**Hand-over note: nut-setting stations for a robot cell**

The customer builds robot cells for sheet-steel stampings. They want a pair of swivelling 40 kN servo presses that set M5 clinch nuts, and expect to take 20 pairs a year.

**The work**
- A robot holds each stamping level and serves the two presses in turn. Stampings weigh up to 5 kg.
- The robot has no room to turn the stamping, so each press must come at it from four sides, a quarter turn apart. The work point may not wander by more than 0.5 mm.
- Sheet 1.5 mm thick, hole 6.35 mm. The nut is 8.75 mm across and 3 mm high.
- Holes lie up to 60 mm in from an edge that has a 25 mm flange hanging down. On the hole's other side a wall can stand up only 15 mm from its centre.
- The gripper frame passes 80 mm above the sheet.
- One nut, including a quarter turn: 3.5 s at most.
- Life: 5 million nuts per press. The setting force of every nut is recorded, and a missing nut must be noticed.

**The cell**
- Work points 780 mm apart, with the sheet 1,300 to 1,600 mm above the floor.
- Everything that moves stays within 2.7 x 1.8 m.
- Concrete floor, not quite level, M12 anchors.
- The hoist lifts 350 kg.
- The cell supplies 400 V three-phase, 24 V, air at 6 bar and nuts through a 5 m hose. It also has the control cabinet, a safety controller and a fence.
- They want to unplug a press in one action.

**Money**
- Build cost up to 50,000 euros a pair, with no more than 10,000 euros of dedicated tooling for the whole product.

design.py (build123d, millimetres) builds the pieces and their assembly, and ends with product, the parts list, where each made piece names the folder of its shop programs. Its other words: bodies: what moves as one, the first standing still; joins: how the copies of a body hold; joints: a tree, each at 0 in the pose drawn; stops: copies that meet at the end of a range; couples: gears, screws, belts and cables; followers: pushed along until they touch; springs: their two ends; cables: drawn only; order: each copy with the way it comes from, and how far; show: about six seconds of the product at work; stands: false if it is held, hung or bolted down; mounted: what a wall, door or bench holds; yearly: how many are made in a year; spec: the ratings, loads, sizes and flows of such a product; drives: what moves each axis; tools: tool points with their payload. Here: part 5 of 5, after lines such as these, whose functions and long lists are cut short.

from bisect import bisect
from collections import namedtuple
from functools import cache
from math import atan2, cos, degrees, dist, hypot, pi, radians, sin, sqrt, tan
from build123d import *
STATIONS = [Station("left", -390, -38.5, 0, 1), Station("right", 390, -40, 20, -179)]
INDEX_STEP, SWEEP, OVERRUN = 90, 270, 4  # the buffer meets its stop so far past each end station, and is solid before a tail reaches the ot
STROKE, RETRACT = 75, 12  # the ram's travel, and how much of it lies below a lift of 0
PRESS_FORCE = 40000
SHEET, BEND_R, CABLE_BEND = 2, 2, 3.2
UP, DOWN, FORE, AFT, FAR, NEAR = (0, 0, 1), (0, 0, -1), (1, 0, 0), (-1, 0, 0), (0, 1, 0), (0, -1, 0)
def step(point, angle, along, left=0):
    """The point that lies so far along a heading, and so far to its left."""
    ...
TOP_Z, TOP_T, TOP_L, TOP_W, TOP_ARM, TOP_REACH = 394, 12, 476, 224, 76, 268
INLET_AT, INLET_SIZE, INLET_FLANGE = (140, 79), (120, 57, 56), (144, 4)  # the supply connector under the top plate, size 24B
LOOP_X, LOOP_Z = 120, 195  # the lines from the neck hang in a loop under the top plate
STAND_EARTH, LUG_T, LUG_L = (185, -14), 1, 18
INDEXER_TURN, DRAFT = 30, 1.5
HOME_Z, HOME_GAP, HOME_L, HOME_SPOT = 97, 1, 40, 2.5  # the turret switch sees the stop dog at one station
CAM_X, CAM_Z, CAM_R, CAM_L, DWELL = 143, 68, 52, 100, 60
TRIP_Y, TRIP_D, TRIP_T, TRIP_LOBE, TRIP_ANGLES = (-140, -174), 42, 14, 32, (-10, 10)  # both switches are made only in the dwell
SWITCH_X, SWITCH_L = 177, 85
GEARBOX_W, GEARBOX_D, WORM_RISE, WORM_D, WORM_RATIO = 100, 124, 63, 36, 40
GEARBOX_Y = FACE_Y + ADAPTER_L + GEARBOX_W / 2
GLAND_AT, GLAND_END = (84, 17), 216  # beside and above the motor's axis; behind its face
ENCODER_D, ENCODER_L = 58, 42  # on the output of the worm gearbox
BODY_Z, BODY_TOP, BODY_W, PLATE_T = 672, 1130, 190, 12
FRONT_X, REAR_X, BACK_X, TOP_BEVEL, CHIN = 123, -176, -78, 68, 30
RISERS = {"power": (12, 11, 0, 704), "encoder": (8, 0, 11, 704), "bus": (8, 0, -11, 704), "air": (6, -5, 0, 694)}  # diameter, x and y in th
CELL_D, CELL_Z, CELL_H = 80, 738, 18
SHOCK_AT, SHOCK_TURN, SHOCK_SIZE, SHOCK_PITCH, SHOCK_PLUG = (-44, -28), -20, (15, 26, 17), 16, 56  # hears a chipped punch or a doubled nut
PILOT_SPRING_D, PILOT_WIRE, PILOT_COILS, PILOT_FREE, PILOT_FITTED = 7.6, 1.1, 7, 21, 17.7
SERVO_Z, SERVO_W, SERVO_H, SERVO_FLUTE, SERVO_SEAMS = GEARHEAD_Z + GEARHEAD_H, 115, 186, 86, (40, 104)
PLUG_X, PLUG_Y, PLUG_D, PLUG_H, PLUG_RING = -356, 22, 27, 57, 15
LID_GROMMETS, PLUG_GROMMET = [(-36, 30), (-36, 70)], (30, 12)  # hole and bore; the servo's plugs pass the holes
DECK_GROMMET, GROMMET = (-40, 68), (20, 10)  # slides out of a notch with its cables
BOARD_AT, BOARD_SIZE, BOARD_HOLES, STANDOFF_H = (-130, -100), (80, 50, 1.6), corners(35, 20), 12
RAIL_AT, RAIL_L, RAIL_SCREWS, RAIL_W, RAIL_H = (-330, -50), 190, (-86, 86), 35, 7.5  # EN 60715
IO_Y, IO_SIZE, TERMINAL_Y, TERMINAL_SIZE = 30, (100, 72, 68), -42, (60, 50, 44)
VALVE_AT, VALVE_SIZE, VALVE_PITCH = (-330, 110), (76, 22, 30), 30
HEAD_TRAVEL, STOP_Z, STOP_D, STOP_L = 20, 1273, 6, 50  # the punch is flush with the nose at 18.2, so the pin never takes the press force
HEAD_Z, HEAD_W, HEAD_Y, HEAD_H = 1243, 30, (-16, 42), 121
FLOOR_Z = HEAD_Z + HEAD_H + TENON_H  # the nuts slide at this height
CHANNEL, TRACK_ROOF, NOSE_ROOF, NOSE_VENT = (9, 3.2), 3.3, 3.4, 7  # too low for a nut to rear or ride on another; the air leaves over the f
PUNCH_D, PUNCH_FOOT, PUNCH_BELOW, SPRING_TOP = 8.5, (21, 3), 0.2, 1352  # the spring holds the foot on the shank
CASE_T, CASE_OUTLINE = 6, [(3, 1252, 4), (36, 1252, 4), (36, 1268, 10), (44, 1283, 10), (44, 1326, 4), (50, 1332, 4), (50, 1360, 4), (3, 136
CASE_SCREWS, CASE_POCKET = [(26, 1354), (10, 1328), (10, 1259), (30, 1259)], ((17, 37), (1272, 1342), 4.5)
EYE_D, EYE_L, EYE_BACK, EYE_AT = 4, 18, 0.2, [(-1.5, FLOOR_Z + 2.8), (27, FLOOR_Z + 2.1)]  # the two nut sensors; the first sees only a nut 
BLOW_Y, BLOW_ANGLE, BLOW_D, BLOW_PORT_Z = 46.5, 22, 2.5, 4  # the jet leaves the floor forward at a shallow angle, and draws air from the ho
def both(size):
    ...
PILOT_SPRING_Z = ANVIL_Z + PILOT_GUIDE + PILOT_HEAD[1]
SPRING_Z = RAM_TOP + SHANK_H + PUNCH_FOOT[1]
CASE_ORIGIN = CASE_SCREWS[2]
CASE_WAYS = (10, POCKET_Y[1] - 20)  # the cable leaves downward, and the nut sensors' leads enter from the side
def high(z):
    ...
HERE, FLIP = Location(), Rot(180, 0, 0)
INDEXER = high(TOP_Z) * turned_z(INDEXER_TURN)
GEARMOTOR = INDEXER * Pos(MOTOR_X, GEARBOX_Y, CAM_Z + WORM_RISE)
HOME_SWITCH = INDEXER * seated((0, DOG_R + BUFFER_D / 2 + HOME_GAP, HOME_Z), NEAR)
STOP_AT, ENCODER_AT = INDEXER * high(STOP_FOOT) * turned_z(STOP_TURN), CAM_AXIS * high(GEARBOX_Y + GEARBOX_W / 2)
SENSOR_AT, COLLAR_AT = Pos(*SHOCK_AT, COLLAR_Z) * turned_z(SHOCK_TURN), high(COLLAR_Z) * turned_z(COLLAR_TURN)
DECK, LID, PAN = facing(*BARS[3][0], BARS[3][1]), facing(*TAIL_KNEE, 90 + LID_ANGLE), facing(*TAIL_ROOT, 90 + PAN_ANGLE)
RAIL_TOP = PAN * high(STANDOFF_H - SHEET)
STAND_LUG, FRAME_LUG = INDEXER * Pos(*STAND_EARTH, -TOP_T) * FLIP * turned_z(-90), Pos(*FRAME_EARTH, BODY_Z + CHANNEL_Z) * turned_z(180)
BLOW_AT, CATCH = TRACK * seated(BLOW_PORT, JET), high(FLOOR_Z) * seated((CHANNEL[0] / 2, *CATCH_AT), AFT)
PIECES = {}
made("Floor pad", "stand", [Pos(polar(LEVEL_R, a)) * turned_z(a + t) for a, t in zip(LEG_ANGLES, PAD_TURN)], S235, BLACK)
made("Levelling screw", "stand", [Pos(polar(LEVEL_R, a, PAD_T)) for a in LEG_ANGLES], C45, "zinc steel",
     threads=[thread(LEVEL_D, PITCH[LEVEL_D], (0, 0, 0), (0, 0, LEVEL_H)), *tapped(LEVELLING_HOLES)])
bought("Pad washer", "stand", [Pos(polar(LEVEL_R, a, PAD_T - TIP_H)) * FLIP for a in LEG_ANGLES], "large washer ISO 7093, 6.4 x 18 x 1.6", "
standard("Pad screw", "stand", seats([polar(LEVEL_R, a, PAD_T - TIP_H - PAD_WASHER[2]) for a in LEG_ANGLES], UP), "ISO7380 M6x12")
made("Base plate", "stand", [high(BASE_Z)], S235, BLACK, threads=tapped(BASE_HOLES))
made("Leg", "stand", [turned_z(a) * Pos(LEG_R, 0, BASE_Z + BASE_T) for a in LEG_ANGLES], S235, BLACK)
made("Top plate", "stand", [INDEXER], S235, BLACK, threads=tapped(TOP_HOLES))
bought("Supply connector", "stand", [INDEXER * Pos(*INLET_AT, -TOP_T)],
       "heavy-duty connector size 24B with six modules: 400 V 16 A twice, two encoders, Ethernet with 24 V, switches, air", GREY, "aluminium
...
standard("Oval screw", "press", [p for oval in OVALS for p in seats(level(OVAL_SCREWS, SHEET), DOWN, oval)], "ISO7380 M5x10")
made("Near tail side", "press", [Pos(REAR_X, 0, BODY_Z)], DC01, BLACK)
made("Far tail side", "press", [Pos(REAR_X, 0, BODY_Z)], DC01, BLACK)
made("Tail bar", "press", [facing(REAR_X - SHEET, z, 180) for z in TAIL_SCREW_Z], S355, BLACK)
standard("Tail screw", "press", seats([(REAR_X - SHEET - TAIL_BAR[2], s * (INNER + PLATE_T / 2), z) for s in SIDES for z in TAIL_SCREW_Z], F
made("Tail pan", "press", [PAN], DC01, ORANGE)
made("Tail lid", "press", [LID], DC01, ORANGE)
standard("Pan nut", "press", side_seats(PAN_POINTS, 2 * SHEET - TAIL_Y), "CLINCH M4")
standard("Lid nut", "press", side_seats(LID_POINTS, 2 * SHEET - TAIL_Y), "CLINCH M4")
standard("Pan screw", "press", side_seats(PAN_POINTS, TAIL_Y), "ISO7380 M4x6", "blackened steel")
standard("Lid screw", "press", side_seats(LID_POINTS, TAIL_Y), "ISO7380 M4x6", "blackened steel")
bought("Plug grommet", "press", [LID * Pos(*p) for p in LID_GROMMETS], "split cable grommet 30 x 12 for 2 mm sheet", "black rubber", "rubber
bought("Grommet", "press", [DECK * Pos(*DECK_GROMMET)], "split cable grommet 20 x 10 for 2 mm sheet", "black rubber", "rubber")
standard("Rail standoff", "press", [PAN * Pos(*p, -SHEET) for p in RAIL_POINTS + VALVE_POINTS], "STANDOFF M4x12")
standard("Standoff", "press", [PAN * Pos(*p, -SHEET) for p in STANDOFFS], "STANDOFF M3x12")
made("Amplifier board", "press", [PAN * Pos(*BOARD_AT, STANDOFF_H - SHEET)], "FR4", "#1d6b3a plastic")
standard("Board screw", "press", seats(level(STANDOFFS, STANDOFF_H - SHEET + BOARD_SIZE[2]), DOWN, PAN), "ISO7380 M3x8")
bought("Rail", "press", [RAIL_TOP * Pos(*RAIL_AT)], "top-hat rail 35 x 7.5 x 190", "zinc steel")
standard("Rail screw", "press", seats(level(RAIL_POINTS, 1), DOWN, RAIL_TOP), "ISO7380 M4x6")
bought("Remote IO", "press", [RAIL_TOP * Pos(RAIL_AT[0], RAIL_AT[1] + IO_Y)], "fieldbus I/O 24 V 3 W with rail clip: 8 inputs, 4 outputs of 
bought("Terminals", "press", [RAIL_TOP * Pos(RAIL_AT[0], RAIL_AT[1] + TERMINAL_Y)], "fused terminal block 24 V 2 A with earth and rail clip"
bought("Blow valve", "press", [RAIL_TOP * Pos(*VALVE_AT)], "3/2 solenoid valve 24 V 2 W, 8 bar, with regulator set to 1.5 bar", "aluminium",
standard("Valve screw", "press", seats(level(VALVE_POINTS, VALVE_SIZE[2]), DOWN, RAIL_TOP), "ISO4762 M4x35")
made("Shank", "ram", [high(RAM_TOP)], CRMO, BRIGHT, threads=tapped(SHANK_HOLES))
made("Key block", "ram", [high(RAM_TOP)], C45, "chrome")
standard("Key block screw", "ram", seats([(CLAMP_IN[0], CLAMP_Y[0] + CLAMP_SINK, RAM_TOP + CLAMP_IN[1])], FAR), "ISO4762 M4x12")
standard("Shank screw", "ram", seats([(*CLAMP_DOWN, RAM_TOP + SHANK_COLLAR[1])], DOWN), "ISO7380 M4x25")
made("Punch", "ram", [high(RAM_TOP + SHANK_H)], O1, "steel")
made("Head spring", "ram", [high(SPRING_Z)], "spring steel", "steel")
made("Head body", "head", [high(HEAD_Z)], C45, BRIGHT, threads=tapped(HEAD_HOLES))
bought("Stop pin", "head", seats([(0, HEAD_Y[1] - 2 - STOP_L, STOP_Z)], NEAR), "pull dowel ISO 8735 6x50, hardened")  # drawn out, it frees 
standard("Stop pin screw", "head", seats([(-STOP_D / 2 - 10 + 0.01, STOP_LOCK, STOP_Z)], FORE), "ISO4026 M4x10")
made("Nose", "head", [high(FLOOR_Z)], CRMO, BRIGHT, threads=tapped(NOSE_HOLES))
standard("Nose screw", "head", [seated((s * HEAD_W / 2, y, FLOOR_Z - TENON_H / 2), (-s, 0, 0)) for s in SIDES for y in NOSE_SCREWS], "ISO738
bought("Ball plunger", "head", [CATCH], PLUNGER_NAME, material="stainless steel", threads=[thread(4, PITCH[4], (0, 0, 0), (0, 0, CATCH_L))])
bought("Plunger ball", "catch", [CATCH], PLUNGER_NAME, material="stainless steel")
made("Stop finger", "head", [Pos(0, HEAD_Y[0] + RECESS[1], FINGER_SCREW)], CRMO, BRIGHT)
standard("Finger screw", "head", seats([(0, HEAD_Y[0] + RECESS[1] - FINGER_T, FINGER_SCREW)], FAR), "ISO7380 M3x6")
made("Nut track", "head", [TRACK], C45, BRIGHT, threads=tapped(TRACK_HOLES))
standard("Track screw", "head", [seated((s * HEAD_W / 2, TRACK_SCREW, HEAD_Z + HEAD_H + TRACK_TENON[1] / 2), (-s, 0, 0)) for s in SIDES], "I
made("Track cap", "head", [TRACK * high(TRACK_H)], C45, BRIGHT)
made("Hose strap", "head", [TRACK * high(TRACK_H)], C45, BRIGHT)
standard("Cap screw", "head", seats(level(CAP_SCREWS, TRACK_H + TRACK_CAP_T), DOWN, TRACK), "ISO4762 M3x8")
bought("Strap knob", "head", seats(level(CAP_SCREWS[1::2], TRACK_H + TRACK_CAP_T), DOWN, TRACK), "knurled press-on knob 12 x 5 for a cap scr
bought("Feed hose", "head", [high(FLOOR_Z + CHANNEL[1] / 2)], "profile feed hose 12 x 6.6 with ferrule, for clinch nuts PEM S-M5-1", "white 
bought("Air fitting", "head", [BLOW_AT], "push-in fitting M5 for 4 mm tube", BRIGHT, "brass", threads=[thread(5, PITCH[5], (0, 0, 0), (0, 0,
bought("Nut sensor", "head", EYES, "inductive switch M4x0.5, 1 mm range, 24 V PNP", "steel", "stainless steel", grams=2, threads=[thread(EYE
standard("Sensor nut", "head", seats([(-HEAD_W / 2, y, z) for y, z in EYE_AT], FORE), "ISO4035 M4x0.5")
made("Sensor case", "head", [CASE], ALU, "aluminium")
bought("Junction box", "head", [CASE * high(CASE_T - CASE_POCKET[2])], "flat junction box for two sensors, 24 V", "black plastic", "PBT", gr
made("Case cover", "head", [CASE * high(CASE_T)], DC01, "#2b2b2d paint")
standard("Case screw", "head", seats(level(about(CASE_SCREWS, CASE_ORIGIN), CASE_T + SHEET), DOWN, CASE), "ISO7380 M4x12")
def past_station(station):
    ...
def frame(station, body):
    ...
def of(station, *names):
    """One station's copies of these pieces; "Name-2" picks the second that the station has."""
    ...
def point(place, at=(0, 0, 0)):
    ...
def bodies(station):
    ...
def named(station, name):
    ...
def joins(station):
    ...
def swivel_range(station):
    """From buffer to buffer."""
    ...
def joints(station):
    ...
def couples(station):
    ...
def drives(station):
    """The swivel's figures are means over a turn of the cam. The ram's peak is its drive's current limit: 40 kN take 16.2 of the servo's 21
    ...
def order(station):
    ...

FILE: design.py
def cables(station):
    """Each cable runs through corners, which are rounded to a little over three diameters."""
    def on(body, within=HERE):
        return lambda *points: [(named(station, body), Vector(point(frame(station, body) * within, at))) for at in points]

    def cable(d, *legs, finish="black rubber"):
        stops = [stop for leg in legs for stop in leg]
        runs = [(b - a).normalized() for (_, a), (_, b) in zip(stops, stops[1:])]
        through = [(*stops[0], runs[0])]
        for (body, corner), before, after in zip(stops[1:], runs, runs[1:]):
            lead = max(CABLE_BEND * d * tan(radians(before.get_angle(after)) / 2), d)
            through += [(body, corner - before * lead, before), (body, corner + after * lead, after)]
        through.append((*stops[-1], runs[-1]))
        return {"d": d, "finish": finish, "through": [[body, [round(v, 2) for v in at], [round(v, 4) for v in run]] for body, at, run in through]}

    indexer, motor, press, head = on("stand", INDEXER), on("stand", GEARMOTOR), on("press"), on("head")
    pan, lid, deck_cover, sensor = on("press", RAIL_TOP), on("press", LID), on("press", DECK), on("press", SENSOR_AT)
    (near_y, inlet_y), inlet_z = [INLET_AT[1] + y for y in both(INLET_SIZE[1])], -TOP_T - INLET_SIZE[2] / 2
    inlet_x, free_z = INLET_AT[0] - INLET_SIZE[0] / 2, (LOOP_Z + 70, BODY_Z - 32)

    def riser(name, *onward, **finish):
        """From the connector by a hanging loop and up the hollow turret and neck to the back of the press. It is laid straight in the middle of the swivel's range."""
        d, back, across, top = RISERS[name]
        twist = station.swivel - station.middle
        x, y = step((0, 0), station.middle - INDEXER_TURN, back, across)
        helix = [(*step((0, 0), station.middle - INDEXER_TURN + twist * k / 3, back, across), free_z[0] + (free_z[1] - free_z[0]) * k / 3 - TOP_Z) for k in range(3)]
        low = LOOP_Z - TOP_Z + x
        return cable(d, indexer((LOOP_X - x, near_y, inlet_z - y), (LOOP_X - x, y, inlet_z - y), (LOOP_X - x, y, low), (x, y, low), *helix),
                     press((back, across, free_z[1]), (back, across, top), (REAR_X - 40, across, top)), *onward, **finish)

    def to_socket(grommet, y):
        return [*lid((*grommet, -150), (*grommet, 30)), *press((PLUG_X, y, 1060), (PLUG_X, y, SERVO_Z + SERVO_H - PLUG_H - PLUG_RING + 3))]

    def through_deck(k):
        x, y = step(DECK_GROMMET, 120 * k, 2.6)
        return [*press((-245, 100, 872 - 5 * k), (-205, 72, 872 - 5 * k), (-150, 72, 872 - 5 * k)), *deck_cover((x, y, -32), (x, y, 40))]

    def from_io(x):
        return pan((x, RAIL_AT[1] + IO_Y + IO_SIZE[1] / 2, 50), (x, 70, 50))

    def to_inlet(x, y):
        return indexer((x, y, inlet_z), (x, inlet_y, inlet_z))

    rail_x, io_y, terminal_y = RAIL_AT[0], RAIL_AT[1] + IO_Y, RAIL_AT[1] + TERMINAL_Y
    board_x, board_y, board_z = *BOARD_AT, 5
    case_x, eye_end = HEAD_W / 2 + CASE_T - CASE_POCKET[2] / 2, -CHANNEL[0] / 2 - EYE_BACK - EYE_L - 0.7 * EYE_D
    pale, earth = "light grey plastic", "#9bbb2d plastic"
    return [
        riser("power", to_socket(LID_GROMMETS[0], -PLUG_Y)),
        riser("encoder", to_socket(LID_GROMMETS[1], PLUG_Y)),
        riser("bus", pan((rail_x + 80, terminal_y, 30), (rail_x + TERMINAL_SIZE[0] / 2, terminal_y, 30))),
        riser("air", pan((rail_x + 90, VALVE_AT[1], 15), (rail_x + VALVE_SIZE[0] / 2, VALVE_AT[1], 15)), finish="blue plastic"),
        cable(4, indexer((STAND_EARTH[0], STAND_EARTH[1] + LUG_L, -TOP_T - 2.6), (STAND_EARTH[0], 18, -TOP_T - 2.6), (STAND_EARTH[0], 38, -TOP_T - 12),
                         (STAND_EARTH[0], near_y, -TOP_T - 12)), finish=earth),
        cable(4, on("press", FRAME_LUG)((LUG_L, 0, 2.6), (70, 0, 2.6)), pan((rail_x + 110, terminal_y + 15, 45), (rail_x + TERMINAL_SIZE[0] / 2, terminal_y + 15, 45)), finish=earth),
        cable(5, pan((rail_x - TERMINAL_SIZE[0] / 2, terminal_y, 30), (rail_x - 80, terminal_y, 30), (rail_x - 80, io_y, 30), (rail_x - IO_SIZE[0] / 2, io_y, 30))),
        cable(4, pan((board_x - BOARD_SIZE[0] / 2 + 2, board_y, board_z), (board_x - 80, board_y, board_z), (board_x - 90, io_y, 50), (rail_x + IO_SIZE[0] / 2, io_y, 50))),
        cable(4, press((-CELL_D / 2, 0, CELL_Z + CELL_H + 1), (REAR_X - 15, 0, CELL_Z + CELL_H + 1)), pan((board_x + 80, board_y, board_z), (board_x + BOARD_SIZE[0] / 2 - 2, board_y, board_z))),
        cable(4, pan((rail_x - 30, VALVE_AT[1] - VALVE_SIZE[1] / 2, 20), (rail_x - 30, io_y + IO_SIZE[1] / 2, 20))),  # valve coil
        cable(4, pan((rail_x + 28, VALVE_AT[1], VALVE_SIZE[2]), (rail_x + 28, VALVE_AT[1], 90)), through_deck(0), press((-140, 74, 1200), (-120, 74, 1330)),
              head((-70, 100, 1345)), on("head", BLOW_AT)((0, 0, 40), (0, 0, 14)), finish=pale),  # air to the track
        cable(4, from_io(rail_x + 20), through_deck(1), press((-130, 66, 1200), (-110, 66, 1290)),
              head((-60, 66, 1290), (-35, 55, 1225), (case_x, CASE_ORIGIN[0] + CASE_WAYS[0], 1225), (case_x, CASE_ORIGIN[0] + CASE_WAYS[0], CASE_POCKET[1][0])), finish=pale),
        cable(4, from_io(rail_x), through_deck(-1), press((-178, 68, 1120), (-178, -75, 1158)), sensor((0, -SHOCK_PLUG - 20, SHOCK_SIZE[2] / 2 + 1), (0, -SHOCK_PLUG, SHOCK_SIZE[2] / 2 + 1))),
        *[cable(2.5, head((eye_end, y, z), (eye_end - 10, y, z), (eye_end - 10, 58 + 3 * k, 1309 + 4 * k), (case_x, 58 + 3 * k, 1309 + 4 * k), (case_x, CASE_POCKET[0][1], 1309 + 4 * k)),
                finish=pale) for k, (y, z) in enumerate(EYE_AT)],
        cable(8, motor((5 - GLAND_END, *GLAND_AT), (-GLAND_END - 24, *GLAND_AT), (-GLAND_END - 24, 142, GLAND_AT[1]), (110, 142, -20)), to_inlet(inlet_x + 30, 300), finish=pale),
        cable(6, on("stand", ENCODER_AT)((0, ENCODER_D / 2 + 12, ENCODER_L / 2)), to_inlet(CAM_X, GEARBOX_Y + (GEARBOX_W + ENCODER_L) / 2)),
        *[cable(3, indexer((SWITCH_X + SWITCH_L + 8, y, CAM_Z), (284 + 6 * k, y, CAM_Z), (252 + 6 * k, -40, CAM_Z), (252 + 6 * k, 135 + 6 * k, inlet_z)), to_inlet(inlet_x + 105 - 12 * k, 135 + 6 * k))
          for k, y in enumerate(TRIP_Y)],
        cable(3, on("stand", HOME_SWITCH)((0, 0, HOME_L + 8), (0, 0, HOME_L + 20)), indexer((60, 150, 60), (60, 150, inlet_z)), to_inlet(inlet_x + 12, 150))]


def each(function):
    return [entry for station in STATIONS for entry in function(station)]


def both_move(seconds, **targets):
    return {"move": {named(s, joint): value - (s.lift if joint == "stroke" else past_station(s)) for s in STATIONS for joint, value in targets.items()}, "seconds": seconds}


def stops(station):
    pairs = {"swivel": (swivel_range(station), "Buffer", "Stop block"), "stripper": ((-HEAD_TRAVEL, 0), "Stop pin", "Shank"), "stroke": ([STROKE - RETRACT - station.lift], "Ram", "Bumper")}
    return [{"joint": named(station, joint), "at": end, "between": of(station, *between)} for joint, (ends, *between) in pairs.items() for end in ends]


def followers(station):
    return [{"joint": named(station, joint), "between": of(station, *between), "toward": toward}
            for joint, toward, *between in [("stripper", 1, "Nose", "Anvil"), ("catch", -1, "Plunger ball", "Punch"), ("pilot", -1, "Pilot", "Punch")]]


def springs(station):
    def end(body, z):
        return [named(station, body), point(frame(station, body) * high(z))]

    return [{"copy": of(station, "Head spring")[0], "from": end("ram", SPRING_Z), "to": end("head", SPRING_TOP)},
            {"copy": of(station, "Pilot spring")[0], "from": end("pilot", PILOT_SPRING_Z), "to": end("press", PILOT_SPRING_Z + PILOT_FITTED)}]


PRESSED, OPEN = STROKE - RETRACT, -RETRACT
product = {
    "name": "Swivelling servo press, pair of stations",
    "yearly": 20,

    "pieces": {name: piece.entry for name, piece in PIECES.items()},
    "bodies": {"stands": each(lambda s: of(s, *[name for name, piece in PIECES.items() if piece.body == "stand"])), **{k: v for s in STATIONS for k, v in bodies(s).items()}},
    "joins": each(joins),
    "joints": each(joints),
    "couples": each(couples),
    "drives": each(drives),
    "stops": each(stops),
    "followers": each(followers),
    "springs": each(springs),
    "tools": each(lambda s: [{"on": of(s, "Punch")[0], "at": point(frame(s, "ram") * high(FLOOR_Z - PUNCH_BELOW)), "payload_kg": 5}]),
    # Supply, from the cell's cabinet to the connector under each top plate; each rail has its breaker there.
    # The cabinet's two-channel stop circuit cuts both drives, closes both brakes, dumps the air and bars a restart; the cell's fence guards jaws, tails and trip cams.
    #   400 V 3~, servo drive, 4.6 A rated and 14 A peak, 11 A at 40 kN: servo and its 24 V brake by the 12 mm cable (4 x 1.5 + 2 x 1 mm2); absolute encoder by its own 8 mm cable.
    #   400 V 3~, inverter, 1.1 A: index motor and its brake by the 8 mm cable (7 x 0.75 mm2).
    #   24 V 0.1 A: the cam encoder, by its own 6 mm cable to the safety controller. It gives the station at once after a loss of power, and bounds the range.
    #   24 V 2 A with the fieldbus, by an 8 mm cable to the fused terminals, and on to the remote I/O. Its inputs: shock sensor, the two nut sensors by their junction box,
    #     and the amplifier board (50 mA; 10 V to the force ring, 0 to 10 V back). Its output: the blow valve, 0.1 A.
    #   24 V 0.1 A, straight to the cabinet's inputs: two cam switches, which stop the motor in the dwell, and the turret switch, which checks the encoder at one station.
    #   Earth, 2.5 mm2: from the connector to the stand's own screw, and in the 24 V cable to the terminals, the tail's rail and the frame's own screw.
    #   The ram's place is read from the servo's encoder. The four lines in the neck are sold for a twist of 360 degrees a metre, and see 139 degrees each way on a straight 0.42 m: 330.
    #   Air at 6 bar by a 6 mm tube to the blow valve, and at 1.5 bar by a 4 mm tube to the nut track.
    "cables": each(cables),
    # All screws, cam followers, levelling screws and the thrust collar are set with thread locker, but the hose strap's two screws have a nylon patch instead; plugs, sight glass, stand pipe and turret switch with sealant.
    "order": each(order),
    "show": [both_move(0.3, swivel=0), both_move(0.7, stroke=PRESSED), both_move(0.7, stroke=OPEN), both_move(1.5, swivel=-INDEX_STEP),
             both_move(0.7, stroke=PRESSED), both_move(0.7, stroke=OPEN), both_move(1.5, swivel=0)],
    "stands": False,
    "mounted": each(lambda s: of(s, "Floor pad")),
    "spec": {"grams": 540000, "volts": 400,
             "loads": each(lambda s: [{"on": of(s, "Anvil")[0], "newtons": PRESS_FORCE, "way": list(UP)}]),
             "work": each(lambda s: [{"drive": named(s, "stroke"), "by": "motor", "out": named(s, "stroke"), "travel": STROKE, "newtons": PRESS_FORCE, "rated": drives(s)[1]["peak"]}]),
             "flows": each(lambda s: [{"of": "air", "bar": 1.5, "bore": BLOW_D, "in": point(frame(s, "head") * BLOW_AT, (0, 0, 12)),
                                       "out": point(frame(s, "head"), (0, HEAD_Y[0] + 4, FLOOR_Z + NOSE_VENT - 1))}])},
}
